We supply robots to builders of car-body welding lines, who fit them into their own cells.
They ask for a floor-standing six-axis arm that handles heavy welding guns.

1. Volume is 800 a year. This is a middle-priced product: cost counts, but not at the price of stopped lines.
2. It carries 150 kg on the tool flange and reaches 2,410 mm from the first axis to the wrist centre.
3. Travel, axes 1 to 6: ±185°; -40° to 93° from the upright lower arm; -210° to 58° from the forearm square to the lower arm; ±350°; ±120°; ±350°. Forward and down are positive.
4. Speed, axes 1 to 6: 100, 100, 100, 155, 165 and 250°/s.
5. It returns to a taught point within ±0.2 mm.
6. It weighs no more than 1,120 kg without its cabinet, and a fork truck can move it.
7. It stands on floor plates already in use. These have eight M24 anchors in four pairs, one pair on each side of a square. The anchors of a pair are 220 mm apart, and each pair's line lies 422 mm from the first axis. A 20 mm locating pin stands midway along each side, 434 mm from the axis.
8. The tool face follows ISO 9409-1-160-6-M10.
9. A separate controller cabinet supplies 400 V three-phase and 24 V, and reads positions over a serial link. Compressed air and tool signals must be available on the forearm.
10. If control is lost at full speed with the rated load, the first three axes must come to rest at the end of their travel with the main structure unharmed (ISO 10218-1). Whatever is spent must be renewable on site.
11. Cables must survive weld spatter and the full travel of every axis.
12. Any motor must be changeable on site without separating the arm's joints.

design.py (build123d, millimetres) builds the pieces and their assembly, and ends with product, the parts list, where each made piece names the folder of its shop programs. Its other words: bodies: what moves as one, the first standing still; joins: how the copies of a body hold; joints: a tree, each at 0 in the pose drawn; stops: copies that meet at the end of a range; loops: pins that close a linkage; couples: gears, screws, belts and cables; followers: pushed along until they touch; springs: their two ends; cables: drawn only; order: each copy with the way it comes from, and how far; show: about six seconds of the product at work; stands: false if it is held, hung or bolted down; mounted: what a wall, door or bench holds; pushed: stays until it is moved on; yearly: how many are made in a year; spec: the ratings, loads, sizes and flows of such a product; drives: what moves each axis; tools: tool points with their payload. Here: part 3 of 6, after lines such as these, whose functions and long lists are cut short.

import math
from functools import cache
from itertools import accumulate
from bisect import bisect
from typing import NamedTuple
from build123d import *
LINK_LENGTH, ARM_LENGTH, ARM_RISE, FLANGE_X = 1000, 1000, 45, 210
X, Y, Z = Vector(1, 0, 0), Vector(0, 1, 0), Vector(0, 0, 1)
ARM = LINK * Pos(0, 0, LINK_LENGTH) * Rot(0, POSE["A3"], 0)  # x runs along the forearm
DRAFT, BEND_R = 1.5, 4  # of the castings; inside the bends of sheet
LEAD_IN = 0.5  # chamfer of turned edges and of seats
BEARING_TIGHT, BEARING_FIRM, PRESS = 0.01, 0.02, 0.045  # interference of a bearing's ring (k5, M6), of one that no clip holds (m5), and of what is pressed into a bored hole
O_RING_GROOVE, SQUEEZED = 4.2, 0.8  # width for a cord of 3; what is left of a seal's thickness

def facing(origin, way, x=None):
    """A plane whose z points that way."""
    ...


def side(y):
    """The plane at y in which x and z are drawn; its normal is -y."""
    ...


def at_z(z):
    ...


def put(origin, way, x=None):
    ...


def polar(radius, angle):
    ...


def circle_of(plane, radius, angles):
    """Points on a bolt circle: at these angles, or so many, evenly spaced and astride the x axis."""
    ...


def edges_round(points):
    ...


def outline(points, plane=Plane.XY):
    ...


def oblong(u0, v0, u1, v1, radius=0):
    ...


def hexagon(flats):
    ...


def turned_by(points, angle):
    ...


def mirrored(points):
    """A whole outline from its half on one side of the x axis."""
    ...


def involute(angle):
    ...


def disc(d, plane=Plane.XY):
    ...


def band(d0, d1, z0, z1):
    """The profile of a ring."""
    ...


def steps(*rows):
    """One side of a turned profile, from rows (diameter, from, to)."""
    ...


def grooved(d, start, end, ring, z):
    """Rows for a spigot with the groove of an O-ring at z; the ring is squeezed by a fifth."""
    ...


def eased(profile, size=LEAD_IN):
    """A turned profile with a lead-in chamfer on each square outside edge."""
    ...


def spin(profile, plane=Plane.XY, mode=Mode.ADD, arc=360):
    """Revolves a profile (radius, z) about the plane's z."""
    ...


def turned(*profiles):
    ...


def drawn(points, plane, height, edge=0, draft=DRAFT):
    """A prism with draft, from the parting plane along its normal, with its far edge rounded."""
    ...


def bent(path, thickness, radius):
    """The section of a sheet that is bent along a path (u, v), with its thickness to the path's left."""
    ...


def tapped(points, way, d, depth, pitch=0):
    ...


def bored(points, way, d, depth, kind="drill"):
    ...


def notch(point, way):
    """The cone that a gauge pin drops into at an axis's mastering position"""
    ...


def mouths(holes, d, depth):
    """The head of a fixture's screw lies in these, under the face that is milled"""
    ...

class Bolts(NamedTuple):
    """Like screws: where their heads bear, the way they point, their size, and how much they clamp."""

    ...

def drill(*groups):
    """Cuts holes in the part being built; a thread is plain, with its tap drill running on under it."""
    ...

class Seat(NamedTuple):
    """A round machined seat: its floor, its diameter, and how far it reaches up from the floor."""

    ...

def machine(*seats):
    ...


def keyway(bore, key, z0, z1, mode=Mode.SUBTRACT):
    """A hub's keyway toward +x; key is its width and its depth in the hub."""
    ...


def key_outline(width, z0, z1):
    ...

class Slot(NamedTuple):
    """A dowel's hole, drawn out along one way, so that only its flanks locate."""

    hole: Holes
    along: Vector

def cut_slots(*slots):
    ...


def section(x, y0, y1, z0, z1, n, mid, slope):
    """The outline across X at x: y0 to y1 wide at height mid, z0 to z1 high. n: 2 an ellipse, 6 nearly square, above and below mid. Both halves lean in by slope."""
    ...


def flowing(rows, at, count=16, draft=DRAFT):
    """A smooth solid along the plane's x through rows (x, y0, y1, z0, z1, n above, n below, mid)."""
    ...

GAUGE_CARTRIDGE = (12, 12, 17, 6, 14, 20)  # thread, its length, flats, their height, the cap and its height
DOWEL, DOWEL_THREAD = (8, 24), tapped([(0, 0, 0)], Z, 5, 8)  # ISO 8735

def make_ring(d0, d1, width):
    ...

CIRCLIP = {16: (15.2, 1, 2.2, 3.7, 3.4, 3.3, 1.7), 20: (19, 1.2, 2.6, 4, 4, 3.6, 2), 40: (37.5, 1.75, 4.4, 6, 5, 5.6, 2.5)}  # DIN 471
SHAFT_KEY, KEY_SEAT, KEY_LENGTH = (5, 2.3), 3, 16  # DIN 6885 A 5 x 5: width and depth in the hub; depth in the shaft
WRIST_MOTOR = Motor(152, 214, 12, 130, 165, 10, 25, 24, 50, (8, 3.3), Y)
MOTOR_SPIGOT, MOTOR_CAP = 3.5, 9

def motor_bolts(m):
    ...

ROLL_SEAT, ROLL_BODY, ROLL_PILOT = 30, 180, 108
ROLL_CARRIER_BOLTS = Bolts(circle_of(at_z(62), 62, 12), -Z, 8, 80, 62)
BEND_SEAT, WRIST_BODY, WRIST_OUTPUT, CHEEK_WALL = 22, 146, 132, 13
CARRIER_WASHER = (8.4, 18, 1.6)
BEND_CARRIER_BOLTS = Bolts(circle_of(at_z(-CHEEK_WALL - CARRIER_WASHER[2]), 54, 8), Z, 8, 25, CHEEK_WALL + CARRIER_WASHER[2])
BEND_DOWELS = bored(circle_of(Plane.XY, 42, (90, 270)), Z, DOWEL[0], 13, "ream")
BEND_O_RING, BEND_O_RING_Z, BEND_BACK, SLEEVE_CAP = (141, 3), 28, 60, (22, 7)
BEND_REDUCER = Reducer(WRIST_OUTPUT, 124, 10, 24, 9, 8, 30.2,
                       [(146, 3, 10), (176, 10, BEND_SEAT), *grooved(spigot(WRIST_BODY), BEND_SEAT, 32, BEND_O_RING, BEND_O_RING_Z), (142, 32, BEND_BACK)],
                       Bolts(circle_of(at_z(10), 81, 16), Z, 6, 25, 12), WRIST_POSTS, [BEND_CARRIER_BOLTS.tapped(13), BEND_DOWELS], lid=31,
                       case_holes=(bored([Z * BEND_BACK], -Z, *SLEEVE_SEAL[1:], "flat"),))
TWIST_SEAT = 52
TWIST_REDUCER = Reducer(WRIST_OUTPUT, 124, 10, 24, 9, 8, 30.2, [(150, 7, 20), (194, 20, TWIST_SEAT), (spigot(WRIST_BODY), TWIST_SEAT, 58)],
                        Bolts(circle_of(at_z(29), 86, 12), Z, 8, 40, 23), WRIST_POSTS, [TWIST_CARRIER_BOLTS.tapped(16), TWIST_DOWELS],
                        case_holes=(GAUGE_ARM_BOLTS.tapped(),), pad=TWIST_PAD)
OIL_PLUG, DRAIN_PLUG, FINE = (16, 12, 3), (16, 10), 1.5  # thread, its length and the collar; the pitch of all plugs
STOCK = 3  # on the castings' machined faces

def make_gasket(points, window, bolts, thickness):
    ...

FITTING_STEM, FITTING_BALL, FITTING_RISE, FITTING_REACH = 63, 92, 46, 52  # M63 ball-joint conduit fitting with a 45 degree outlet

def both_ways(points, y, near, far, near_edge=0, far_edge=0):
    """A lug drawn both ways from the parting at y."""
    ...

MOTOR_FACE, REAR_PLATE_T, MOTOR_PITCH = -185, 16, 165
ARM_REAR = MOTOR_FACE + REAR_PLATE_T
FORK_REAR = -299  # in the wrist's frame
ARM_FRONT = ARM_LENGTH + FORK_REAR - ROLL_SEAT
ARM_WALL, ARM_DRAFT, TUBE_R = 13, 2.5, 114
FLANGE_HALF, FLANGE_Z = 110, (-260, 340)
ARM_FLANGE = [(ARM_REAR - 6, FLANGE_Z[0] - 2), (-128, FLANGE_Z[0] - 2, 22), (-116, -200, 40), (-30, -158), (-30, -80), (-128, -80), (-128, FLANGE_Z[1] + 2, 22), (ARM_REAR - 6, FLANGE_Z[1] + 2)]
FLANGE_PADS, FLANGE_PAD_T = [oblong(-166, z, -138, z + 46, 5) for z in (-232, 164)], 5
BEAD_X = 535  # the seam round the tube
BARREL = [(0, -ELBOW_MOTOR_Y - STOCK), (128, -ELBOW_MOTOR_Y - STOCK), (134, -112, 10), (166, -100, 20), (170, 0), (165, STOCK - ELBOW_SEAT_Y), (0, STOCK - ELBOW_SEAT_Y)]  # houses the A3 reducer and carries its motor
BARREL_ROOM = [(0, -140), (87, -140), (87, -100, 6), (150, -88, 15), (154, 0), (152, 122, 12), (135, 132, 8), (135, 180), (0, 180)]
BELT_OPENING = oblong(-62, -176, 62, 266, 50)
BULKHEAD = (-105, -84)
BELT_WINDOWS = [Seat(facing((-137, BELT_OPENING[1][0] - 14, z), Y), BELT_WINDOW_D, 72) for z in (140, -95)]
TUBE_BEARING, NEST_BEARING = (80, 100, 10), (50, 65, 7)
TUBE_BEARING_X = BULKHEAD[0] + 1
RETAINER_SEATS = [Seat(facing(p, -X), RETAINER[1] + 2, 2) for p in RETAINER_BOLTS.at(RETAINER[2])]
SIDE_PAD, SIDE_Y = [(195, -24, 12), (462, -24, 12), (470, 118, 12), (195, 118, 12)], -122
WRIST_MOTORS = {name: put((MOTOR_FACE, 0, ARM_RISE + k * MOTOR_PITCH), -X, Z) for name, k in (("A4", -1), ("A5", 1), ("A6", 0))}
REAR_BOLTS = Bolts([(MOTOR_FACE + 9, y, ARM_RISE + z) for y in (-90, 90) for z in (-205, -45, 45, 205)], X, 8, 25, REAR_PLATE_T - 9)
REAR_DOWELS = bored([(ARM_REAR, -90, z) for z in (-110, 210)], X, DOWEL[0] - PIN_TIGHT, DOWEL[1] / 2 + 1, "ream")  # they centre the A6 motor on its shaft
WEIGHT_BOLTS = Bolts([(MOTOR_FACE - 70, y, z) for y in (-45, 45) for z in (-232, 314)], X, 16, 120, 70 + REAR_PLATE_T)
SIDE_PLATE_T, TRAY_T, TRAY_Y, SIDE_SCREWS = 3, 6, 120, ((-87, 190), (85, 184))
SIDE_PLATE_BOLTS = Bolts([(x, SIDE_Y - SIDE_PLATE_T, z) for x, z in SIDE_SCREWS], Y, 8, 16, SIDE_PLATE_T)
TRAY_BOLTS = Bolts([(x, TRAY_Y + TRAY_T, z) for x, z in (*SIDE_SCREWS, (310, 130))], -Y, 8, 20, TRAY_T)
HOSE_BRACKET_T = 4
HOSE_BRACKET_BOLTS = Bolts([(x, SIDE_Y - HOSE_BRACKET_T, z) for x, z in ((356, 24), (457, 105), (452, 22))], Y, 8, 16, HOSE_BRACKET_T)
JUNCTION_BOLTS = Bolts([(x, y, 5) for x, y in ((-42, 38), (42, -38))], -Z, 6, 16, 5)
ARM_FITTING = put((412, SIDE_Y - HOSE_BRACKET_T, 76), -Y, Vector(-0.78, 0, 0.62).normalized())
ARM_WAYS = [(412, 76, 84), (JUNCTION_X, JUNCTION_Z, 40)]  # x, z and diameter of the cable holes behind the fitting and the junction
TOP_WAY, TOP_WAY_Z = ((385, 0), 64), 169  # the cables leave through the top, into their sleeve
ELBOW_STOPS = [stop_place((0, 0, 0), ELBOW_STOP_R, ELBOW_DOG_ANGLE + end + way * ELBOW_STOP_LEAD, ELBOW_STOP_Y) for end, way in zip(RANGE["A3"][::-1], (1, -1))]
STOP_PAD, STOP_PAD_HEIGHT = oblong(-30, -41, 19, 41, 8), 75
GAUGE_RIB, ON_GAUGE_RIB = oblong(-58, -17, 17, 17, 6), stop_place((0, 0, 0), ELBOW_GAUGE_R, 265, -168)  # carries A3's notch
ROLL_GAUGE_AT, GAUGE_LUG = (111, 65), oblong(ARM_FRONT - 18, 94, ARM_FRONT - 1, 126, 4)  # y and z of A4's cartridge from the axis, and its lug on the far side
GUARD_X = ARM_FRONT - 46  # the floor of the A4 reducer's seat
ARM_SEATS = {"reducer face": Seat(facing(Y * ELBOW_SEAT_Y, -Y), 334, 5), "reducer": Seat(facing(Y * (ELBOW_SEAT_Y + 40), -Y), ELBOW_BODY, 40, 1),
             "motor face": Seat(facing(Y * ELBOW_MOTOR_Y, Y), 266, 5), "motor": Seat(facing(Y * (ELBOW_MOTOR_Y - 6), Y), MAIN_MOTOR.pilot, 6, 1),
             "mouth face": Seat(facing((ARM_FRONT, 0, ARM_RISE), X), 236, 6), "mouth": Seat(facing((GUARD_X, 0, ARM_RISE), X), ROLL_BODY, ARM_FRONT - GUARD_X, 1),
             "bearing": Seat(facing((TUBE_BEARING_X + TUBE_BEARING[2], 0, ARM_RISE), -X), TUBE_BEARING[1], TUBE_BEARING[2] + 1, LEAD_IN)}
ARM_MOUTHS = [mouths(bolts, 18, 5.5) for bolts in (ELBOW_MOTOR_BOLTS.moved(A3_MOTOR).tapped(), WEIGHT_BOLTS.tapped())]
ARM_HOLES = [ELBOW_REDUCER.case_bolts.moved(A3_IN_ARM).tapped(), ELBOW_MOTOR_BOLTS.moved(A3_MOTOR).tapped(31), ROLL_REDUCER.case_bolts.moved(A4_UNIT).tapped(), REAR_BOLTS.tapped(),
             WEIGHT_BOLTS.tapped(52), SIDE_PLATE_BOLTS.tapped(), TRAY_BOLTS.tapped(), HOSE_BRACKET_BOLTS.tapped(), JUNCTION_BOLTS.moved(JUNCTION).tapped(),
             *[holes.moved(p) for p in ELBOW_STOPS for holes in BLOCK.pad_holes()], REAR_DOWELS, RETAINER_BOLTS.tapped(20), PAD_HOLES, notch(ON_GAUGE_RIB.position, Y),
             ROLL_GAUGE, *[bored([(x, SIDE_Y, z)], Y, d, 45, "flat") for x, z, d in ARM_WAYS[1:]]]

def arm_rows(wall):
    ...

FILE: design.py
@cache
def arm_body():
    # the blends round barrel, pads and bosses are left sharp
    with BuildPart() as arm:
        add(flowing(arm_rows(0), Plane.XZ, 22, ARM_DRAFT))
        extrude(outline([(ARM_FRONT + 5, 0), (ARM_FRONT + 2.5, 120), (ARM_FRONT + 20, 120), (ARM_FRONT + 20, -120), (ARM_FRONT + 2.5, -120)]), 200, both=True, mode=Mode.SUBTRACT)
        add(both_ways(ARM_FLANGE, 0, FLANGE_HALF, FLANGE_HALF, 0, 0))
        add([drawn(pad, side(1 - FLANGE_HALF), FLANGE_PAD_T + 1, 2, 5) for pad in FLANGE_PADS])
        spin(BARREL, facing((0, 0, 0), -Y, -X))
        add(drawn(SIDE_PAD, side(-40), -40 - SIDE_Y, 4, 3))
        for bolts, way in ((SIDE_PLATE_BOLTS, -Y), (TRAY_BOLTS, Y)):
            for p in bolts.at(bolts.grip):
                spin([(0, -abs(p.Y)), (17, -abs(p.Y)), (12, 0, 2), (0, 0)], facing(p, way))
        add([drawn(STOP_PAD, Plane(place).offset(-STOP_PAD_HEIGHT), STOP_PAD_HEIGHT, 2) for place in ELBOW_STOPS])
        add(drawn(GAUGE_RIB, Plane(ON_GAUGE_RIB).offset(ON_GAUGE_RIB.position.Y), -ON_GAUGE_RIB.position.Y, 2))
        add(drawn(GAUGE_LUG, side(70), -54, 3))
        add(Solid.make_loft([Plane.XZ * section(BEAD_X + u, ARM_RISE - r, ARM_RISE + r, -r, r, (2, 2), 0, math.tan(math.radians(ARM_DRAFT))) for u, r in ((-4, TUBE_R - 2), (0, TUBE_R + 1.2), (4, TUBE_R - 2))], ruled=True))
    return arm.part


@cache
def arm_room():
    axis = facing((0, 0, ARM_RISE), X)
    with BuildPart() as room:
        add(flowing(arm_rows(ARM_WALL), Plane.XZ, 22, ARM_DRAFT))
        extrude(outline(oblong(-140, -300, GUARD_X - 4, 400), side(0)), 200, both=True, mode=Mode.INTERSECT)
        spin(BARREL_ROOM, facing((0, 0, 0), -Y, -X))
        extrude(outline(oblong(-72, -250, 130, 330), Plane.YZ.offset(BULKHEAD[0])), BULKHEAD[1] - BULKHEAD[0], mode=Mode.SUBTRACT)
        spin([(0, BULKHEAD[0] - 5), (47, BULKHEAD[0] - 5), (47, BULKHEAD[1] + 5), (0, BULKHEAD[1] + 5)], axis)
        spin([(0, ARM_FRONT - 60), (ROLL_BODY / 2 - STOCK, ARM_FRONT - 60), (ROLL_BODY / 2 - STOCK, ARM_FRONT + 15), (0, ARM_FRONT + 15)], axis)
        extrude(outline(BELT_OPENING, Plane.YZ.offset(ARM_REAR - 20)), BULKHEAD[0] - 1 - ARM_REAR + 20)
        x, z, d = ARM_WAYS[0]
        extrude(disc(d, facing((x, -60, z), -Y)), 75)
        extrude(disc(TOP_WAY[1], facing((*TOP_WAY[0], 120), Z)), 60)
    return room.part


def make_forearm():
    with BuildPart() as arm:
        add(arm_body())
        add(arm_room(), mode=Mode.SUBTRACT)
        extrude(outline(oblong(-200, -300, 200, 400), Plane.YZ.offset(ARM_REAR)), -20, mode=Mode.SUBTRACT)
        machine(*ARM_SEATS.values(), *RETAINER_SEATS, *BELT_WINDOWS)
        drill(*ARM_HOLES, *ARM_MOUTHS)
    return arm.part


# A fixed tube keeps the cables off the spinning A4 tube; its disc is bonded in behind the A4 reducer
SHAFT_GUARD, GUARD_DISC = (54, 2, 440), (ROLL_BODY - 0.4, 3)  # diameter, wall and length; diameter and thickness
ON_SHAFT_GUARD = put((GUARD_X, 0, ARM_RISE), X)


def make_shaft_guard():
    d, wall, length = SHAFT_GUARD
    return turned(band(d - 2 * wall, d, -length, 0))


def make_guard_disc():
    return make_ring(SHAFT_GUARD[0] - 2 * SHAFT_GUARD[1], *GUARD_DISC)


# The motors sit on a plate of their own, which comes off to lay the belts
ON_REAR_PLATE = put((ARM_REAR, 0, 0), -X, -Y)
REAR_PLATE = oblong(-FLANGE_HALF, FLANGE_Z[0], FLANGE_HALF, FLANGE_Z[1], 12)
# The outer motors shift in long pilots to tension their belts, on M8 screws in their holes for M10
MOTOR_SHIFT, WASHER = 1.5, (8.4, 16, 1.6)
SHIFT_BOLTS = Bolts(motor_bolts(WRIST_MOTOR).at(-WASHER[2]), -Z, 8, 25, WRIST_MOTOR.flange + WASHER[2])
REAR_PLATE_SEATS = [Seat(facing((0, place.position.Z + shift, 0), Z), WRIST_MOTOR.pilot, REAR_PLATE_T, LEAD_IN)
                    for name, place in WRIST_MOTORS.items() for shift in ((0,) if name == "A6" else (-MOTOR_SHIFT, MOTOR_SHIFT))]
REAR_PLATE_DOWELS = REAR_DOWELS.moved(Pos(-REAR_PLATE_T, 0, 0))._replace(d=DOWEL[0], depth=REAR_PLATE_T)
REAR_PLATE_SLOT = Slot(REAR_PLATE_DOWELS.only(1).moved(ON_REAR_PLATE.inverse()), Y)  # the upper dowel's slot points at the lower one's hole
REAR_PLATE_HOLES = [holes.moved(ON_REAR_PLATE.inverse()) for holes in (REAR_BOLTS.clear(-9), REAR_BOLTS.sunk(9), WEIGHT_BOLTS.clear(70), REAR_PLATE_DOWELS.only(0),
                                                                       *[SHIFT_BOLTS.moved(place).tapped(REAR_PLATE_T) for place in WRIST_MOTORS.values()])]


def make_rear_plate():
    with BuildPart() as plate:
        extrude(outline(REAR_PLATE), REAR_PLATE_T)
        machine(*REAR_PLATE_SEATS)
        drill(*REAR_PLATE_HOLES)
        cut_slots(REAR_PLATE_SLOT)
    return plate.part


# The counterweight: two cheeks and a web whose back is an arc about the elbow
WEIGHT_PARTING, WEIGHT_NEAR, WEIGHT_FAR, WEIGHT_R = 100, -104, 128, 562
UPPER_CHEEK = [(MOTOR_FACE + 40, 290), (-420, 290, 30), (-472, 274, 14), (-452, 324, 40), (-410, 370, 24), (-320, 356, 200), (MOTOR_FACE + 40, 324)]
LOWER_CHEEK = [(MOTOR_FACE + 40, -203), (-380, -201, 200), (-518, -207, 14), (-488, -294, 24), (-360, -300, 250), (MOTOR_FACE + 40, -254)]
WEB_FRONT, WEB_Z, WEB_NEAR = -345, (-230, 300), 79
WEIGHT_POCKETS = [[(-300, 308, 8), (-430, 306, 10), (-404, 346, 12), (-300, 332, 8)], [(-290, -222, 8), (-485, -228, 10), (-468, -270, 12), (-290, -258, 8)]]  # they keep the walls even
WEIGHT_HOLES = [WEIGHT_BOLTS.sunk(270), WEIGHT_BOLTS.clear(0, 70)]


@cache
def weight_body():
    with BuildPart() as web:
        spin([(0, -WEIGHT_FAR + 4), (WEIGHT_R - 1, -WEIGHT_FAR + 4, 14), (WEIGHT_R, -WEIGHT_PARTING), (WEIGHT_R - 1, -WEB_NEAR, 16), (0, -WEB_NEAR)], facing((0, 0, 0), -Y))
        with BuildPart(mode=Mode.INTERSECT):
            add(both_ways(oblong(-600, WEB_Z[0], WEB_FRONT, WEB_Z[1]), WEIGHT_PARTING, 40, 40))
    with BuildPart() as weight:
        for cheek in (UPPER_CHEEK, LOWER_CHEEK):
            add(both_ways(cheek, WEIGHT_PARTING, WEIGHT_PARTING - WEIGHT_NEAR, WEIGHT_FAR - WEIGHT_PARTING, 8, 8))
        add(web.part)
        wedge = [(MOTOR_FACE + 5.9, WEIGHT_PARTING), (MOTOR_FACE + 1.8, WEIGHT_NEAR - 30), (0, WEIGHT_NEAR - 30), (0, WEIGHT_FAR + 30), (MOTOR_FACE + 4, WEIGHT_FAR + 30)]
        extrude(outline(wedge), 500, both=True, mode=Mode.SUBTRACT)
    return weight.part


def weight_pockets():
    return [drawn(pocket, side(WEIGHT_FAR + 30), WEIGHT_FAR - WEIGHT_NEAR - 10, 0, 0.5) for pocket in WEIGHT_POCKETS]


def make_counterweight():
    with BuildPart() as weight:
        add(weight_body())
        add(weight_pockets(), mode=Mode.SUBTRACT)
        extrude(outline(oblong(-200, -400, 200, 450), Plane.YZ.offset(MOTOR_FACE)), 20, mode=Mode.SUBTRACT)
        drill(*WEIGHT_HOLES)
    return weight.part


SIDE_PLATE = [(-126, 190, 3), (-126, 256, 3), (147, 206, 3), (128, 160, 3), (100, 150, 10), (0, 190, 170), (-68, 166, 16)]


def make_side_plate():
    with BuildPart() as plate:
        extrude(outline(SIDE_PLATE, side(SIDE_Y)), SIDE_PLATE_T)
        drill(SIDE_PLATE_BOLTS.clear())
    return plate.part


TRAY = [(-126, 172, 8), (-126, 414), (342, 284), (342, 110, 8), (150, 132, 10), (60, 172, 60)]
POST_D, POST_LENGTH = 34, 78
TRAY_POSTS = [Pos(TRAY[k][0] + way * POST_D / 2, TRAY_Y + TRAY_T / 2, z) for k, way, z in ((1, -1, 378), (2, 1, 228))]
TRAY_POST = eased([(0, 0), (POST_D / 2, 0), (POST_D / 2, POST_LENGTH), (0, POST_LENGTH)], 2)
TRAY_POST_BOLT = Bolts([(0, 0, POST_LENGTH)], -Z, 10, 20, 0)
TRAY_WAY = (-62, 290, 72)  # x, z and diameter of the cables' hole
TRAY_HOLES = [TRAY_BOLTS.clear(), bored([(TRAY_WAY[0], TRAY_Y, TRAY_WAY[1])], Y, TRAY_WAY[2], TRAY_T)]


def make_hose_tray():
    with BuildPart() as tray:
        extrude(outline(TRAY, side(TRAY_Y)), -TRAY_T)
        drill(*TRAY_HOLES)
    return tray.part


def make_tray_post():
    """Takes the holder of a welding gun's hoses."""
    with BuildPart() as post:
        spin(TRAY_POST)
        drill(TRAY_POST_BOLT.tapped())
    return post.part


HOSE_BRACKET_X, HOSE_BRACKET_Z, HOSE_BRACKET_LEG = (330, 468), (10, 118), 58
HOSE_BRACKET_HOLES = [HOSE_BRACKET_BOLTS.clear(), bored([ARM_FITTING.position], Y, FITTING_STEM + 0.5, HOSE_BRACKET_T)]
HOSE_BRACKET = [(HOSE_BRACKET_X[1], SIDE_Y), (HOSE_BRACKET_X[0], SIDE_Y), (HOSE_BRACKET_X[0], SIDE_Y - HOSE_BRACKET_LEG)]


def make_hose_bracket():
    with BuildPart() as bracket:
        extrude(outline(bent(HOSE_BRACKET, HOSE_BRACKET_T, BEND_R), at_z(HOSE_BRACKET_Z[0])), HOSE_BRACKET_Z[1] - HOSE_BRACKET_Z[0])
        drill(*HOSE_BRACKET_HOLES)
    return bracket.part


def make_junction():
    """Where the air hose and the signal cable end, and a tool's lines plug in."""
    with BuildPart() as junction:
        extrude(outline(oblong(-52, -48, 52, 48, 6)), JUNCTION_BOLTS.grip)
        spin([(0, 0), (45, 0), (45, 22, 4), (36, 24), (34, 44, 8), (0, 46)])
        drill(JUNCTION_BOLTS.clear())
    return junction.part


# ---------------------------------------------------------------- toothed belts, HTD 5M
BELT_PITCH, BELT_LAND, BELT_BACK = 5, 0.57, 1.2
GROOVE_DEPTH, GROOVE_R, GROOVE_FLARE, TIP_R = 2.16, 1.3, 22, 0.43  # a pulley's groove: depth, the radius of its floor, the angle of its flanks, the radius of the tips
TOOTH_WIDTH, TOOTH_HEIGHT, ROOT_FILLET = 3.05, 2.06, 0.43  # of the belt
ARM_TEETH, ARM_BELT_WIDTH, WRIST_TEETH, WRIST_BELT_WIDTH = 54, 25, 36, 20
ROLLER_D, ROLLER_HUB_D, ROLLER_THROW = 40, 28, 6  # the wrist belts' tension rollers


def pitch_radius(teeth):
    return teeth * BELT_PITCH / (2 * math.pi)


def pulley_d(teeth):
    return round(2 * (pitch_radius(teeth) - BELT_LAND), 1)


def cut_grooves(teeth, z0, z1):
    r, flare = pulley_d(teeth) / 2, math.radians(GROOVE_FLARE)
    floor = (TOOTH_WIDTH / 2 + 0.04) * math.tan(math.pi / 4 - flare / 2)
    mouth = floor + GROOVE_DEPTH * math.tan(flare)
    groove = mirrored([(math.sqrt(r * r - mouth * mouth), -mouth, TIP_R), (r - GROOVE_DEPTH, -floor, GROOVE_R)])
    toothed = outline([p for k in range(teeth) for p in turned_by(groove, k * 360 / teeth)], at_z(z0))
    extrude(disc(2 * r + 4, at_z(z0)) - toothed, z1 - z0, dir=Z, mode=Mode.SUBTRACT)


def belt_line(teeth, centres, dip, out=0):
    """Round two like pulleys, at the origin and at x = centres; a roller presses the upper run in by this angle."""
    r = pitch_radius(teeth) + out
    top = [(x, (r - reach * math.sin(dip)) / math.cos(dip), radius) for x, reach, radius in ((centres + r, -r, r), (centres / 2, centres / 2, ROLLER_D / 2 + BELT_BACK - out), (-r, -r, r))]
    return [(-r, -r, r), (centres + r, -r, r), *(top if dip else top[::2])]


def roller_setting(teeth, centres, spare):
    """The angle at which a roller takes up this spare length, and how far off the pulleys' line it then stands."""
    reach, dip = pitch_radius(teeth) + BELT_BACK + ROLLER_D / 2, 0
    for _ in range(12):
        dip = math.acos(centres / (centres + spare + 2 * reach * (math.tan(dip) - dip)))
    return dip, (reach - centres / 2 * math.sin(dip)) / math.cos(dip)


def make_belt(teeth, centres, width, dip=0):
    line = edges_round(belt_line(teeth, centres, dip))
    ends = [0, *accumulate(edge.length for edge in line)]
    count = round(ends[-1] / BELT_PITCH)

    def place(s, out):
        k = bisect(ends, s % ends[-1]) - 1
        t = (s % ends[-1] - ends[k]) / line[k].length
        return line[k].position_at(t) + line[k].tangent_at(t).cross(Z) * out

    r, land, inside = TOOTH_WIDTH / 2, 0.08 - BELT_LAND, []
    half = [(r + ROOT_FILLET, land), (r + 0.29 * ROOT_FILLET, land - 0.29 * ROOT_FILLET), (r, land - ROOT_FILLET)]
    for s in (k * BELT_PITCH for k in range(count)):
        tooth = [place(s + u, out) for u, out in (*[(-u, out) for u, out in half], (0, land - TOOTH_HEIGHT), *half[::-1])]
        inside += [*[Edge.make_three_point_arc(*tooth[k:k + 3]) for k in (0, 2, 4)], Edge.make_line(tooth[-1], place(s + BELT_PITCH - half[0][0], land))]
    with BuildPart() as belt:
        extrude(Face(outline(belt_line(teeth, centres, dip, BELT_BACK)).outer_wire(), [Wire(inside)]), width, dir=Z)
    return belt.part


# ---------------------------------------------------------------- the three shafts in the forearm; their z is the forearm's x
SHAFTS = ARM * put((0, 0, ARM_RISE), X, Z)
SHAFT_SHOULDER, SHAFT_END = MOTOR_FACE + MOTOR_SPIGOT, MOTOR_FACE + WRIST_MOTOR.reach
ARM_PULLEY_D, FLANGE_PRESS = pulley_d(ARM_TEETH), 0.08
ARM_RIM, RIM_BOSS = (TUBE_BEARING[0] + BEARING_FIRM, 92, 3), (85, 1)  # the pressed flange: seat, diameter, thickness; its boss is the tube bearing's shoulder
RIM_T = ARM_RIM[2] + RIM_BOSS[1]
A5_TEETH, A4_TEETH = (-168, -141), (-135, -108)
NEST_X = A4_TEETH[0] + 4


# The shafts end in fine involute splines of full depth, which centre on their flanks and are greased
SPLINE_ANGLE, SPLINE_PLAY, HOB_RUN_OUT = 25, 0.03, 12


class Shaft(NamedTuple):
    d: int
    bore: int
    module: float
    teeth: int
    seat: tuple  # in its hub
    splined: tuple
    shrink: float  # over the hub's bore
    steady: tuple = ()  # place and length of the bush in its bore

    @property
    def major(self):
        return self.module * (self.teeth + 2)

    @property
    def root(self):
        return self.module * (self.teeth - 2.5)

    @property
    def minor(self):
        """Over the socket's teeth: the next half millimetre that clears the root."""
        return math.ceil(2 * (self.root + 0.4)) / 2

    def flanks(self, low, high, play):
        """Three points on each flank in turn, between these diameters; a gap lies toward +x."""
        pitch, angle = self.module * self.teeth, math.radians(SPLINE_ANGLE)
        base, gap = pitch * math.cos(angle), (math.pi * self.module / 2 + play) / pitch - involute(angle)
        side = [polar(d / 2, math.degrees(gap + involute(math.acos(min(base / d, 1))))) for d in (low, (low + high) / 2, high)]
        return [turned_by(flank, k * 360 / self.teeth) for k in range(self.teeth) for flank in (mirrored(side)[3:], side)]

    @property
    def socket(self):
        return self.flanks(self.minor, self.major + self.module / 2, 0)


A4_TUBE = Shaft(40, 30, 1, 37, (-76, -48), (634, 667), 0.09, (250, 20))
A5_TUBE = Shaft(25, 18, 0.7, 33, (-108, -78), (669.8, 702), 0.06, (290, 15))
A6_SHAFT = Shaft(16, 0, 0.7, 19, (-132, -112), (707.8, 732), 0.04)
ROLL_SLEEVE = (32, 66)
SET_SCREW, SET_SCREW_X = (6, 8), SHAFT_SHOULDER + 5


def spline(flanks, plane):
    lands = [Edge.make_line(a[2], b[0]) for a, b in zip(flanks, flanks[1:] + flanks[:1])]
    return plane * Face(Wire([edge for flank, land in zip(flanks, lands) for edge in (Edge.make_three_point_arc(*flank), land)]))


def shaft_profile(s):
    """A neck lets the hob run out, and the tip tapers, so that it finds its socket unseen."""
    (start, end), neck, tip = s.splined, s.root - 0.2, s.root - 0.6
    rows = [(s.d - 1 + s.shrink, *s.seat), (s.d, s.seat[1], start - HOB_RUN_OUT - (s.d - neck) / 2), (neck, start - HOB_RUN_OUT, start - (s.major - neck) / 2), (s.major, start, end - (s.major - tip))]
    return eased([(s.bore / 2, s.seat[0]), *steps(*rows), (tip / 2, end), (s.bore / 2, end)])


def glue_hole(s):
    return bored([(0, s.d / 2, s.steady[0] + s.steady[1] / 2)], -Y, 3, (s.d - s.bore) / 2 + 0.2)


def make_shaft(s):
    start = at_z(s.splined[0] - HOB_RUN_OUT / 2)
    with BuildPart() as shaft:
        spin(shaft_profile(s))
        extrude(disc(2 * s.d, start) - spline(s.flanks(s.root, s.major + 0.2, SPLINE_PLAY), start), s.splined[1] - start.origin.Z, dir=Z, mode=Mode.SUBTRACT)
        if s.steady:
            drill(glue_hole(s))
    return shaft.part


def make_steady_bush(tube, shaft):
    """At mid-length each tube steadies the shaft inside it, which lifts their first whirl over twice their 3300 rpm. The bush is bonded through a hole in the tube."""
    start, length = tube.steady
    return turned(eased(band(shaft.d + 0.1, tube.bore - 0.04, start, start + length), 0.3))


def make_a4_tube():
    return make_shaft(A4_TUBE)


def make_a5_tube():
    return make_shaft(A5_TUBE)


def make_a6_shaft():
    return make_shaft(A6_SHAFT)


TUBE_SEAT, NEST_SEAT, NEST_BORE = ARM_RIM[0], NEST_BEARING[0] + BEARING_FIRM, NEST_BEARING[1] + 0.02  # the nest bearing's outer ring is bonded


def toothed_rim(d, open_end, flanged_end):
    """The blank of the teeth, with a lead-in for the belt at its open end."""
    return [(d / 2 - 1.5, open_end), (d / 2, open_end + math.copysign(1.5, flanged_end - open_end)), (d / 2, flanged_end)]


A4_PULLEY = eased(toothed_rim(ARM_PULLEY_D, *A4_TEETH) + steps((TUBE_SEAT, A4_TEETH[1], TUBE_BEARING_X + 12), (66, TUBE_BEARING_X + 12, A4_TUBE.seat[1]))
                  + steps((NEST_BORE, A4_TEETH[0], NEST_X + NEST_BEARING[2]), (60, NEST_X + NEST_BEARING[2], -112), (46, -112, A4_TUBE.seat[0]), (A4_TUBE.d - 1, *A4_TUBE.seat))[::-1])
A5_PULLEY = eased(toothed_rim(ARM_PULLEY_D, *A5_TEETH) + steps((ARM_RIM[0], A5_TEETH[1], A5_TEETH[1] + RIM_T), (54, A5_TEETH[1] + RIM_T, NEST_X),
                                                               (NEST_SEAT, NEST_X, NEST_X + 9), (48, NEST_X + 9, -114), (42, -114, A5_TUBE.seat[1]))
                  + steps((43, A5_TEETH[0], -130), (30, -130, A5_TUBE.seat[0]), (A5_TUBE.d - 1, *A5_TUBE.seat))[::-1])
ARM_PULLEY_FLANGE = eased(steps((ARM_RIM[1], 0, ARM_RIM[2]), (RIM_BOSS[0], ARM_RIM[2], RIM_T), (ARM_RIM[0] - FLANGE_PRESS, RIM_T, 0)))


def make_a4_pulley():
    with BuildPart() as pulley:
        spin(A4_PULLEY)
        cut_grooves(ARM_TEETH, *A4_TEETH)
    return pulley.part


def make_a5_pulley():
    with BuildPart() as pulley:
        spin(A5_PULLEY)
        cut_grooves(ARM_TEETH, *A5_TEETH)
    return pulley.part


def make_forearm_pulley_flange():
    return turned(ARM_PULLEY_FLANGE)


MOTOR_HUB_D, MOTOR_BORE = 40, WRIST_MOTOR.shaft + 0.02  # fits the motor's 24 k6 shaft and its DIN 6885 key
SET_SCREW_HOLE = tapped([(0, MOTOR_HUB_D / 2, SET_SCREW_X)], -Y, SET_SCREW[0], (MOTOR_HUB_D - MOTOR_BORE) / 2 + 1)
ON_SET_SCREW = put((0, WRIST_MOTOR.shaft / 2 + SET_SCREW[1], SET_SCREW_X), Y)


def motor_pulley_profile(teeth):
    rim = teeth[0] - RIM_T
    return eased(steps((MOTOR_HUB_D, SHAFT_SHOULDER, rim), (ARM_RIM[0], rim, teeth[0])) + toothed_rim(ARM_PULLEY_D, *teeth[::-1])[::-1] + steps((MOTOR_BORE, teeth[1], SHAFT_SHOULDER)))


def make_motor_pulley(teeth):
    with BuildPart() as pulley:
        spin(motor_pulley_profile(teeth))
        keyway(WRIST_MOTOR.shaft, WRIST_MOTOR.key, SHAFT_SHOULDER, teeth[1])
        cut_grooves(ARM_TEETH, *teeth)
        drill(SET_SCREW_HOLE._replace(pitch=0, kind="drill"))
    return pulley.part


def make_a4_motor_pulley():
    return make_motor_pulley(A4_TEETH)


def make_a5_motor_pulley():
    return make_motor_pulley(A5_TEETH)


COUPLING = eased(steps((MOTOR_HUB_D, SHAFT_SHOULDER, SHAFT_END + 3), (28, SHAFT_END + 3, A6_SHAFT.seat[1]))
                 + steps((MOTOR_BORE, SHAFT_SHOULDER, SHAFT_END + 0.5), (A6_SHAFT.d - 1, SHAFT_END + 0.5, A6_SHAFT.seat[1]))[::-1])
COUPLING_SLOT = key_outline(WRIST_MOTOR.key[0], SHAFT_SHOULDER - 8, SHAFT_END - 3)


def make_coupling():
    with BuildPart() as coupling:
        spin(COUPLING)
        extrude(outline(COUPLING_SLOT, Plane.YZ), MOTOR_HUB_D, mode=Mode.SUBTRACT)
        drill(SET_SCREW_HOLE._replace(pitch=0, kind="drill"))
    return coupling.part


# ---------------------------------------------------------------- mitre gears, in the oil baths of fork and swivel; z is the distance from the apex, and a gap lies toward +x
MODULE, ADDENDUM, DEDENDUM, BACKLASH, PRESSURE_ANGLE = 2.5, 0.8, 1.1, 0.1, 20  # each pair is lapped together after hardening
BEARING_Z = (52, 100)
NOSE_Z, CARTRIDGE_SEAT, CARTRIDGE_END = 50, 109, 116
SHIM_T = 0.5  # under each cartridge; picked from 0.3 to 0.7 to set the mesh and its backlash
TAIL_D, TAIL_Z, TAIL_KEY_Z = 16, (117, 146), 122


class Mitre(NamedTuple):
    teeth: int
    front: int
    back: float
    bearing: tuple
    nose: int  # of its cartridge
    circle: int
    flange: int

    @property
    def seal(self):
        return self.bearing[0], self.bearing[1] - 7, 7

    @property
    def o_ring(self):
        return self.nose - 5, 3


SEAL_Z, NOSE_O_RING_Z = 72, 103
SMALL = Mitre(18, 17, 25.5, (20, 42, 12), 60, 74, 86)
LARGE = Mitre(28, 28, 39, (40, 62, 12), 80, 94, 108)
CLIP_Z = BEARING_Z[1] + SMALL.bearing[2]
PULLEY_WIDTH, PULLEY_RIM = 26, (51.5, 62, 2.5)  # the pressed flange: seat, diameter, thickness
TAIL_CLIP_Z = TAIL_Z[0] + PULLEY_WIDTH


def on_cone(gear, height, across=0):
    """A point at the teeth's large end, this high over the pitch cone and this far round."""
    reach = MODULE * gear.teeth / math.sqrt(2)
    radius = (reach + height) / math.sqrt(2)
    return Vector(radius * math.cos(across), radius * math.sin(across), (reach - height) / math.sqrt(2))


def flank(gear, height):
    """The involute of the back cone, at this height over the pitch cone."""
    reach = MODULE * gear.teeth / math.sqrt(2)
    base = reach * math.cos(math.radians(PRESSURE_ANGLE))
    half = (math.pi * MODULE + BACKLASH) / (4 * reach) + involute(math.acos(min(base / (reach + height), 1))) - involute(math.radians(PRESSURE_ANGLE))
    return on_cone(gear, height, half * math.sqrt(2))


def gap_section(gear):
    """Root, pitch and tip of a flank, in the plane that is square to the gap."""
    reach, points = MODULE * gear.teeth / math.sqrt(2), [flank(gear, h * MODULE) for h in (-DEDENDUM, 0, ADDENDUM + 0.15)]
    return [p * (reach * math.sqrt(2) / (p.X + p.Z)) for p in points]


def cut_teeth(gear):
    ends = []
    for size in (0.62, 1.25):
        left = [p * size for p in gap_section(gear)]
        right = [Vector(p.X, -p.Y, p.Z) for p in left]
        ends.append(Wire([Edge.make_three_point_arc(*left), Edge.make_line(left[2], right[2]), Edge.make_three_point_arc(*right[::-1]), Edge.make_line(right[0], left[0])]))
    gap = Solid.make_loft(ends, ruled=True)
    add([gap.moved(Rot(0, 0, k * 360 / gear.teeth)) for k in range(gear.teeth)], mode=Mode.SUBTRACT)


def gear_blank(gear):
    tip, root = on_cone(gear, ADDENDUM * MODULE), on_cone(gear, 0)
    return [(tip.X * gear.front / tip.Z, gear.front), (tip.X, tip.Z), (root.X + root.Z - gear.back, gear.back)]


def clip_groove(d, z):
    groove, thickness, *_ = CIRCLIP[d]
    return groove, z, z + thickness + 0.1


def journal(gear, end):
    d = gear.bearing[0]
    groove = clip_groove(d, CLIP_Z)
    return [(d + 6, gear.back, BEARING_Z[0]), (d + BEARING_TIGHT, BEARING_Z[0], CLIP_Z), groove, (d - 0.2, groove[2], end)]


TAIL_GROOVE = clip_groove(TAIL_D, TAIL_CLIP_Z)
TAIL = [(TAIL_D - 0.02, TAIL_Z[0], TAIL_CLIP_Z), TAIL_GROOVE, (TAIL_D - 0.02, TAIL_GROOVE[2], TAIL_Z[1])]
INNER_BEARING, INNER_NEEDLES = (20, 32, 7), (20, 26, 12)
INNER_BEARING_Z, INNER_NEEDLES_Z, A5_SOCKET, A6_SOCKET = 30, 88, (100, 140), (72, 102)
INNER_BORES = [INNER_BEARING[1] + 0.02, INNER_NEEDLES[1] - 0.02]  # the ball bearing's outer ring is bonded
STEM_SEAL, STEM_SEAL_Z, STEM_PLUG = (20, 26, 4), 44, (16, 6)  # they keep the oil out of the hollow shafts


def bevel_profile(gear):
    return eased([(0, gear.front), *gear_blank(gear), *steps(*journal(gear, TAIL_Z[0]), *TAIL), (0, TAIL_Z[1])])


def socket_rows(shaft, socket):
    """The bore that is broached to a spline, and its mouth, which is wider than the teeth."""
    return (shaft.minor - 0.5, socket[0], socket[1] - 3), (shaft.major + 1, socket[1])

A5_INPUT_PROFILE = eased([*gear_blank(LARGE), *steps(*journal(LARGE, A5_SOCKET[1])),
                          *steps((INNER_BORES[0], LARGE.front, INNER_BEARING_Z + INNER_BEARING[2]), (INNER_BORES[1], INNER_BEARING_Z + INNER_BEARING[2], A5_SOCKET[0]),
                                 *socket_rows(A5_TUBE, A5_SOCKET))[::-1]])
A6_INPUT_PROFILE = eased([*gear_blank(SMALL), *steps((23, SMALL.back, INNER_BEARING_Z), (INNER_BEARING[0] + BEARING_TIGHT, INNER_BEARING_Z, 40), (INNER_BEARING[0] - 0.01, 40, A6_SOCKET[1])),
                          *steps((STEM_PLUG[0], SMALL.front, A6_SOCKET[0] - 0.64), *socket_rows(A6_SHAFT, A6_SOCKET))[::-1]])


def key_seat(z):
    return outline(key_outline(SHAFT_KEY[0], z, z + KEY_LENGTH), Plane.YZ.offset(TAIL_D / 2 - KEY_SEAT))


def on_key(z=TAIL_KEY_Z):
    return put((TAIL_D / 2 - KEY_SEAT, 0, z + KEY_LENGTH / 2), X, Z)


def make_bevel_shaft(gear):
    with BuildPart() as shaft:
        spin(bevel_profile(gear))
        cut_teeth(gear)
        extrude(key_seat(TAIL_KEY_Z), KEY_SEAT, mode=Mode.SUBTRACT)
    return shaft.part


def make_small_bevel():
    return make_bevel_shaft(SMALL)


def make_large_bevel():
    return make_bevel_shaft(LARGE)


def make_input_bevel(gear, profile, shaft, socket):
    with BuildPart() as bevel:
        spin(profile)
        cut_teeth(gear)
        extrude(spline(shaft.socket, at_z(socket[1])), socket[1] - socket[0] + 1, dir=-Z, mode=Mode.SUBTRACT)
    return bevel.part


def make_a5_input_bevel():
    return make_input_bevel(LARGE, A5_INPUT_PROFILE, A5_TUBE, A5_SOCKET)


def make_a6_input_bevel():
    return make_input_bevel(SMALL, A6_INPUT_PROFILE, A6_SHAFT, A6_SOCKET)


def cartridge_bolts(gear):
    return Bolts(circle_of(at_z(CARTRIDGE_END), gear.circle / 2, range(0, 360, 90)), -Z, 5, 16, CARTRIDGE_END - CARTRIDGE_SEAT)


def cartridge_profile(gear):
    seat, width, flange = gear.bearing[1] - BEARING_TIGHT, gear.bearing[2], CARTRIDGE_SEAT + SHIM_T
    return eased(steps(*grooved(gear.nose - 0.02, NOSE_Z, flange, gear.o_ring, NOSE_O_RING_Z), (gear.flange - 0.04, flange, CARTRIDGE_END))
                 + steps((seat, NOSE_Z, BEARING_Z[0] + width), (gear.seal[1], BEARING_Z[0] + width, BEARING_Z[1]), (seat, BEARING_Z[1], CARTRIDGE_END))[::-1])


def make_cartridge(gear):
    with BuildPart() as cartridge:
        spin(cartridge_profile(gear))
        drill(cartridge_bolts(gear).clear())
    return cartridge.part


def make_small_cartridge():
    return make_cartridge(SMALL)


def make_large_cartridge():
    return make_cartridge(LARGE)


def shim_ring(gear):
    return gear.nose + 1, gear.flange - 1


def make_shim(gear):
    with BuildPart() as shim:
        spin(band(*shim_ring(gear), CARTRIDGE_SEAT, CARTRIDGE_SEAT + SHIM_T))
        drill(cartridge_bolts(gear).clear())
    return shim.part


def make_small_shim():
    return make_shim(SMALL)


def make_large_shim():
    return make_shim(LARGE)


CHEEK_INNER, CHEEK_OUTER = CARTRIDGE_SEAT - CHEEK_WALL, 125
STUB_Z, STUB_KEY_Z, BEND_SLEEVE, TWIST_SLEEVE = (54, CHEEK_INNER), 66, (0, BEND_BACK + 2), (20, 64)
STUB = eased([(0, STUB_Z[0]), *steps((TAIL_D + 0.02, *STUB_Z), (20, STUB_Z[1], TAIL_Z[0]), *TAIL), (0, TAIL_Z[1])])


def make_stub_shaft():
    with BuildPart() as shaft:
        spin(STUB)
        extrude([key_seat(z) for z in (STUB_KEY_Z, TAIL_KEY_Z)], KEY_SEAT + 1, mode=Mode.SUBTRACT)
    return shaft.part


WRIST_PULLEY = eased(steps((PULLEY_RIM[0], 0, PULLEY_RIM[2])) + toothed_rim(pulley_d(WRIST_TEETH), PULLEY_WIDTH, PULLEY_RIM[2])[::-1] + steps((TAIL_D, PULLEY_WIDTH, 0)))
WRIST_PULLEY_FLANGE = eased(band(PULLEY_RIM[0] - FLANGE_PRESS, PULLEY_RIM[1], 0, PULLEY_RIM[2]))
RIM_INWARD, RIM_OUTWARD, ON_BELT = Pos(0, 0, TAIL_Z[0]), Pos(0, 0, TAIL_CLIP_Z) * Rot(180, 0, 0), Pos(0, 0, TAIL_Z[0] + 3)


def make_wrist_pulley():
    with BuildPart() as pulley:
        spin(WRIST_PULLEY)
        keyway(TAIL_D, SHAFT_KEY, 0, PULLEY_WIDTH)
        cut_grooves(WRIST_TEETH, PULLEY_RIM[2], PULLEY_WIDTH)
    return pulley.part


def make_wrist_pulley_flange():
    return turned(WRIST_PULLEY_FLANGE)


# ---------------------------------------------------------------- wrist fork, swivel and tool flange
APEX_X = -190
# Each wrist belt is one tooth longer than its pulleys ask; a roller on an eccentric hub takes that up, and its screw locks it
BELT_DIP, ROLLER_RISE = roller_setting(WRIST_TEETH, -APEX_X, BELT_PITCH)
ON_ROLLER, ROLLER_Z, ROLLER_TOP = Pos(-APEX_X / 2, ROLLER_RISE, 0), (TAIL_Z[0] + 1, TAIL_CLIP_Z - 1), TAIL_Z[1]
ROLLER_BOLT = Bolts([(ROLLER_THROW, 0, ROLLER_TOP - 8)], -Z, 8, 40, ROLLER_TOP - 8 - CARTRIDGE_SEAT)
FORK_HALF, FORK_DRAWN, NECK_R, COVER_REAR = 95, 98, 91, -272
# Between the cheeks the fork is waisted, so that a straight driver reaches the screws of the A4 reducer
WAIST, THROAT_X, THROAT_ANGLE = 80, -121, 124
THROAT_WAY, THROAT_FACE = Vector(polar(1, THROAT_ANGLE)), Vector(polar(1, THROAT_ANGLE - 90))


def on_throat(z, depth=0):
    """The x of the throat's face at this height, or of a face so much behind it."""
    return THROAT_X + z * THROAT_WAY.X / THROAT_WAY.Y - depth / THROAT_FACE.X


THROAT = mirrored([(on_throat(WAIST), WAIST, 4), (-262, WAIST), (-284, 66), (-284, 112), (110, 112)]) + [(THROAT_X, 0, 20)]
BEVEL_ROOM = mirrored([(on_throat(63, 13), 63, 8), (-262, 63, 12)]) + [(on_throat(0, 13), 0, 20)]
BEND_BUFFER = (25, 10, 6, 6)  # the swivel's nose meets it past each end of A5's range
BEND_BUFFER_SEATS = [tapped([(on_throat(60), 0, s * 60)], -Vector(THROAT_FACE.X, 0, s * THROAT_FACE.Y), BEND_BUFFER[2], BEND_BUFFER[3] + 1) for s in (1, -1)]
WRIST_PLUG = (12, 10)  # each oil bath has two, to fill and to drain it
FORK_PORTS = [tapped([(-215, 0, s * WAIST)], -Z * s, WRIST_PLUG[0], 17, FINE) for s in (1, -1)]
NECK_PAD, NECK_PAD_Y = oblong(-296, -42, -270, 42, 4), -99
BEVEL_ROOM_HALF, POCKET_HALF, POCKET_REAR, POCKET_FLOOR = 84, 66, -250, CARTRIDGE_SEAT + 1.5
BELT_POCKET = [(POCKET_REAR, -POCKET_HALF, 58), (POCKET_HALF, -POCKET_HALF, 65), (POCKET_HALF, POCKET_HALF, 65), (POCKET_REAR, POCKET_HALF, 58)]
BEND_PAD, STUB_HOLE = 136, 28
BEARING_BOSS_D, BEARING_BOSS_Y = 68, 93  # inside the far cheek; it faces the inner ring of the swivel's floating bearing, and keeps that in its seat
IN_FORK = {"input": put(X * APEX_X, -X, Y), "A5": put(X * APEX_X, -Y), "A6": put(X * APEX_X, Y), "stub": put((0, 0, 0), -Y), "transfer": put((0, 0, 0), Y)}
FORK_CARTRIDGES = {"input": LARGE, "A5": LARGE, "A6": SMALL, "transfer": SMALL}
A4_IN_FORK, A5_UNIT = put(X * FORK_REAR, -X, -Y), put(-Y * CHEEK_INNER, Y)
COVER_HEIGHT, COVER_EDGE, COVER_ROOM = 29, 20, 24
COVER_CAP_X, COVER_CAP = -48, (36, 5)  # the far one gives the way to A5's cartridge
COVER_SEATS = [Seat(facing((COVER_CAP_X, 0, COVER_HEIGHT - 1.5), Z), 42, 1.5), Seat(facing((COVER_CAP_X, 0, COVER_ROOM), Z), COVER_CAP[0], COVER_HEIGHT - COVER_ROOM - 1.5)]
BEND_GAUGE = tapped([(-58, POCKET_FLOOR, 0)], -Y, GAUGE_CARTRIDGE[0], CHEEK_WALL)
ROLL_NOTCH = notch((COVER_REAR - 5 + ROLL_GAUGE_AT[0] * math.tan(math.radians(DRAFT)), *ROLL_GAUGE_AT), X)
COVER_SCREWS = [(x, s * 80) for x in (0, -68, -136, -204) for s in (1, -1)] + [(57, 57), (80, 0), (57, -57), (-259, 35), (-259, -35)]
COVER_FLANGE, COVER_GASKET_T = 17, 1
WRIST_COVER_BOLTS = Bolts([(x, y, COVER_FLANGE) for x, y in COVER_SCREWS], -Z, 6, 30, COVER_FLANGE + SQUEEZED * COVER_GASKET_T)
WRIST_COVERS = [put(Y * s * (CHEEK_OUTER + SQUEEZED * COVER_GASKET_T), Y * s) for s in (-1, 1)]
ROLLERS = [IN_FORK[name] * ON_ROLLER for name in ("A5", "A6")]
ROLLER_SEATS = [Seat(Plane(place * Pos(ROLLER_THROW, 0, CARTRIDGE_SEAT)), ROLLER_HUB_D + 2 * ROLLER_THROW + 4, 2) for place in ROLLERS]


def fork_outline(half, rear):
    return [(rear, -half, 28), (half, -half, half - 1), (half, half, half - 1), (rear, half, 28)]


def cartridge_seats(place, gear, depth):
    return [Seat(Plane(place * Pos(0, 0, CARTRIDGE_SEAT)), gear.flange + 4, 2), Seat(Plane(place * Pos(0, 0, CARTRIDGE_SEAT - depth)), gear.nose, depth, 1.2)]


FORK_SEATS = {"input": [Seat(facing(X * FORK_REAR, -X), 2 * NECK_R + 10, 8), cartridge_seats(IN_FORK["input"], LARGE, 40)[1]],
              "near": [*cartridge_seats(IN_FORK["A5"], LARGE, 28), Seat(Plane(IN_FORK["stub"] * Pos(0, 0, CARTRIDGE_SEAT)), 128, 2),
                       Seat(Plane(IN_FORK["stub"] * Pos(0, 0, CHEEK_INNER - 3)), STUB_HOLE, CHEEK_WALL + 3), ROLLER_SEATS[0]],
              "far": [*cartridge_seats(IN_FORK["A6"], SMALL, 28), *cartridge_seats(IN_FORK["transfer"], SMALL, CARTRIDGE_SEAT - BEARING_BOSS_Y + 3), ROLLER_SEATS[1]]}
FORK_DOWELS = bored([p - Y * CHEEK_WALL for p in BEND_DOWELS.moved(A5_UNIT).points], Y, BEND_DOWELS.d, CHEEK_WALL, "ream")
FORK_SLOT = Slot(FORK_DOWELS.only(1), Z)  # the second dowel's slot points at the first one's hole
FORK_HOLES = [ROLL_CARRIER_BOLTS.moved(A4_IN_FORK).tapped(), BEND_CARRIER_BOLTS.moved(A5_UNIT).clear(CARRIER_WASHER[2]), FORK_DOWELS.only(0),
              *[cartridge_bolts(gear).moved(IN_FORK[name]).tapped(12) for name, gear in FORK_CARTRIDGES.items()], *[WRIST_COVER_BOLTS.moved(place).tapped() for place in WRIST_COVERS],
              *[ROLLER_BOLT.moved(place).tapped(CHEEK_WALL) for place in ROLLERS], BEND_GAUGE, ROLL_NOTCH, *BEND_BUFFER_SEATS, *FORK_PORTS]
# Four holes through both cheeks take the fixture's screws, whose heads lie sunk under the joint faces
FORK_FIXTURE = [bored([(x, s * CHEEK_OUTER, z) for x in (-34, -102) for z in (-80, 80)], -Y * s, 8.5, CHEEK_OUTER - CHEEK_INNER) for s in (-1, 1)]
FORK_MOUTHS = [mouths(holes, 15, 7) for holes in FORK_FIXTURE]
NECK_PROFILE = [(0, FORK_REAR - 5), (NECK_R, FORK_REAR - 5), (NECK_R, COVER_REAR + 30), (0, COVER_REAR + 30)]


@cache
def fork_body():
    with BuildPart() as fork:
        add(both_ways(fork_outline(FORK_DRAWN, COVER_REAR - 5), 0, CHEEK_OUTER + 2, CHEEK_OUTER + 2))
        spin(NECK_PROFILE, facing((0, 0, 0), X))
        add(drawn(NECK_PAD, side(-70), -70 - NECK_PAD_Y, 2))
        for s in (1, -1):
            add(drawn([(FORK_REAR - 12, 0), (FORK_REAR - 4.8, 0), (FORK_REAR - 2.2, s * 100), (FORK_REAR - 12, s * 100)], at_z(-100), 200, 0, 0), mode=Mode.SUBTRACT)
            add(drawn(BELT_POCKET, side(s * (CHEEK_OUTER + 2)), s * (CHEEK_OUTER + 2 - POCKET_FLOOR)), mode=Mode.SUBTRACT)
    return fork.part


@cache
def fork_rooms():
    """The cores: the gap between the cheeks, and the room of the bevel gears."""
    with BuildPart() as gap:
        extrude(outline(THROAT, side(0)), CHEEK_INNER + 1.5, both=True)
        extrude(disc(BEND_PAD, facing(-Y * (CHEEK_INNER - 2), -Y)), 5, mode=Mode.SUBTRACT)
        extrude(disc(BEARING_BOSS_D, facing(Y * (BEARING_BOSS_Y - 2), Y)), 8, mode=Mode.SUBTRACT)
        spin(NECK_PROFILE, facing((0, 0, 0), X), Mode.SUBTRACT)
    with BuildPart() as room:
        extrude(outline(BEVEL_ROOM, side(0)), BEVEL_ROOM_HALF, both=True)
        for name in ("input", "A5", "A6"):
            extrude(disc(FORK_CARTRIDGES[name].nose - 6, Plane(IN_FORK[name])), CHEEK_OUTER + 12)
    return [gap.part, room.part]


def make_fork():
    with BuildPart() as fork:
        add(fork_body())
        add(fork_rooms(), mode=Mode.SUBTRACT)
        for s in (1, -1):
            extrude(outline(oblong(-320, -120, 120, 120), side(s * CHEEK_OUTER)), -5 * s, mode=Mode.SUBTRACT)
        extrude(disc(BEND_PAD + 4, facing(-Y * CHEEK_INNER, Y)), 5, mode=Mode.SUBTRACT)
        extrude(disc(BEARING_BOSS_D + 4, facing(Y * BEARING_BOSS_Y, -Y)), 5, mode=Mode.SUBTRACT)
        machine(*[seat for seats in FORK_SEATS.values() for seat in seats])
        drill(*FORK_HOLES, *FORK_FIXTURE, *FORK_MOUTHS)
        cut_slots(FORK_SLOT)
    return fork.part


def make_roller_hub():
    with BuildPart() as hub:
        spin([(0, CARTRIDGE_SEAT), *steps((ROLLER_HUB_D + 2, CARTRIDGE_SEAT, ROLLER_Z[0] - 0.1), (ROLLER_HUB_D, ROLLER_Z[0] - 0.1, ROLLER_TOP)), (0, ROLLER_TOP)])
        extrude(outline(hexagon(30), at_z(ROLLER_TOP)), ROLLER_Z[1] + 0.1 - ROLLER_TOP)
        drill(ROLLER_BOLT.clear(), ROLLER_BOLT.sunk(8, 14))
    return hub.part


def make_roller():
    return turned(eased(band(ROLLER_HUB_D + 0.06, ROLLER_D, *ROLLER_Z)))


def make_cover_gasket():
    return make_gasket(fork_outline(FORK_HALF, COVER_REAR), BELT_POCKET, WRIST_COVER_BOLTS, COVER_GASKET_T)


WRIST_COVER_HOLES = [WRIST_COVER_BOLTS.clear(0, COVER_FLANGE), WRIST_COVER_BOLTS.sunk(COVER_HEIGHT - COVER_FLANGE, 16)]


def cover_body():
    return drawn(fork_outline(FORK_HALF, COVER_REAR), at_z(-2), COVER_HEIGHT + 2, COVER_EDGE)


def cover_room():
    return drawn(BELT_POCKET, at_z(-16), COVER_ROOM + 16, 4, 0.5)


def make_wrist_cover():
    with BuildPart() as cover:
        add(cover_body())
        add(cover_room(), mode=Mode.SUBTRACT)
        extrude(outline(oblong(-300, -120, 120, 120)), -5, mode=Mode.SUBTRACT)
        machine(*COVER_SEATS)
        drill(*WRIST_COVER_HOLES)
    return cover.part


HUB_R, HUB_HALF, NOSE_R = 90, 92, 97
TWIST_FACE = FLANGE_X - 28
SWIVEL_FRONT = TWIST_FACE - TWIST_SEAT
A6_UNIT = put(X * TWIST_FACE, -X, Y)
SWIVEL_BEARING, SWIVEL_BEARING_Y = (60, 78, 10), 82
SWIVEL_SEAL, SWIVEL_SEAL_Y, SWIVEL_ROOM_Y = (60, 72, 8), 73.5, 72
FINAL_CARTRIDGE = put((0, 0, 0), X, Y)
SWIVEL_SEATS = {"near": [Seat(facing(Y * (BEND_SEAT - CHEEK_INNER), -Y), 182, 25), Seat(facing(Y * (BEND_SEAT + 14 - CHEEK_INNER), -Y), WRIST_BODY, 14, 1)],
                "far": [Seat(facing(Y * HUB_HALF, Y), 104, 5), Seat(facing(Y * SWIVEL_BEARING_Y, Y), SWIVEL_BEARING[1] - 0.02, SWIVEL_BEARING[2], LEAD_IN),
                        Seat(facing(Y * SWIVEL_ROOM_Y, Y), SWIVEL_SEAL[1], SWIVEL_BEARING_Y - SWIVEL_ROOM_Y, LEAD_IN)],
                "front": [Seat(facing(X * SWIVEL_FRONT, X), 2 * NOSE_R + 6, 8), Seat(facing(X * CARTRIDGE_SEAT, X), WRIST_BODY, SWIVEL_FRONT - CARTRIDGE_SEAT, 1),
                          cartridge_seats(FINAL_CARTRIDGE, SMALL, 44)[1]]}
SWIVEL_PORTS = [tapped([(polar(HUB_R, a)[0], 30, polar(HUB_R, a)[1])], -Vector(polar(1, a)[0], 0, polar(1, a)[1]), WRIST_PLUG[0], 17, FINE) for a in (135, -135)]
BEND_NOTCH = notch((BEND_GAUGE.points[0].X, HUB_HALF - 1, 0), -Y)
SWIVEL_HOLES = [BEND_REDUCER.case_bolts.moved(A5_UNIT).tapped(), TWIST_REDUCER.case_bolts.moved(A6_UNIT).tapped(), cartridge_bolts(SMALL).moved(FINAL_CARTRIDGE).tapped(), BEND_NOTCH, *SWIVEL_PORTS]
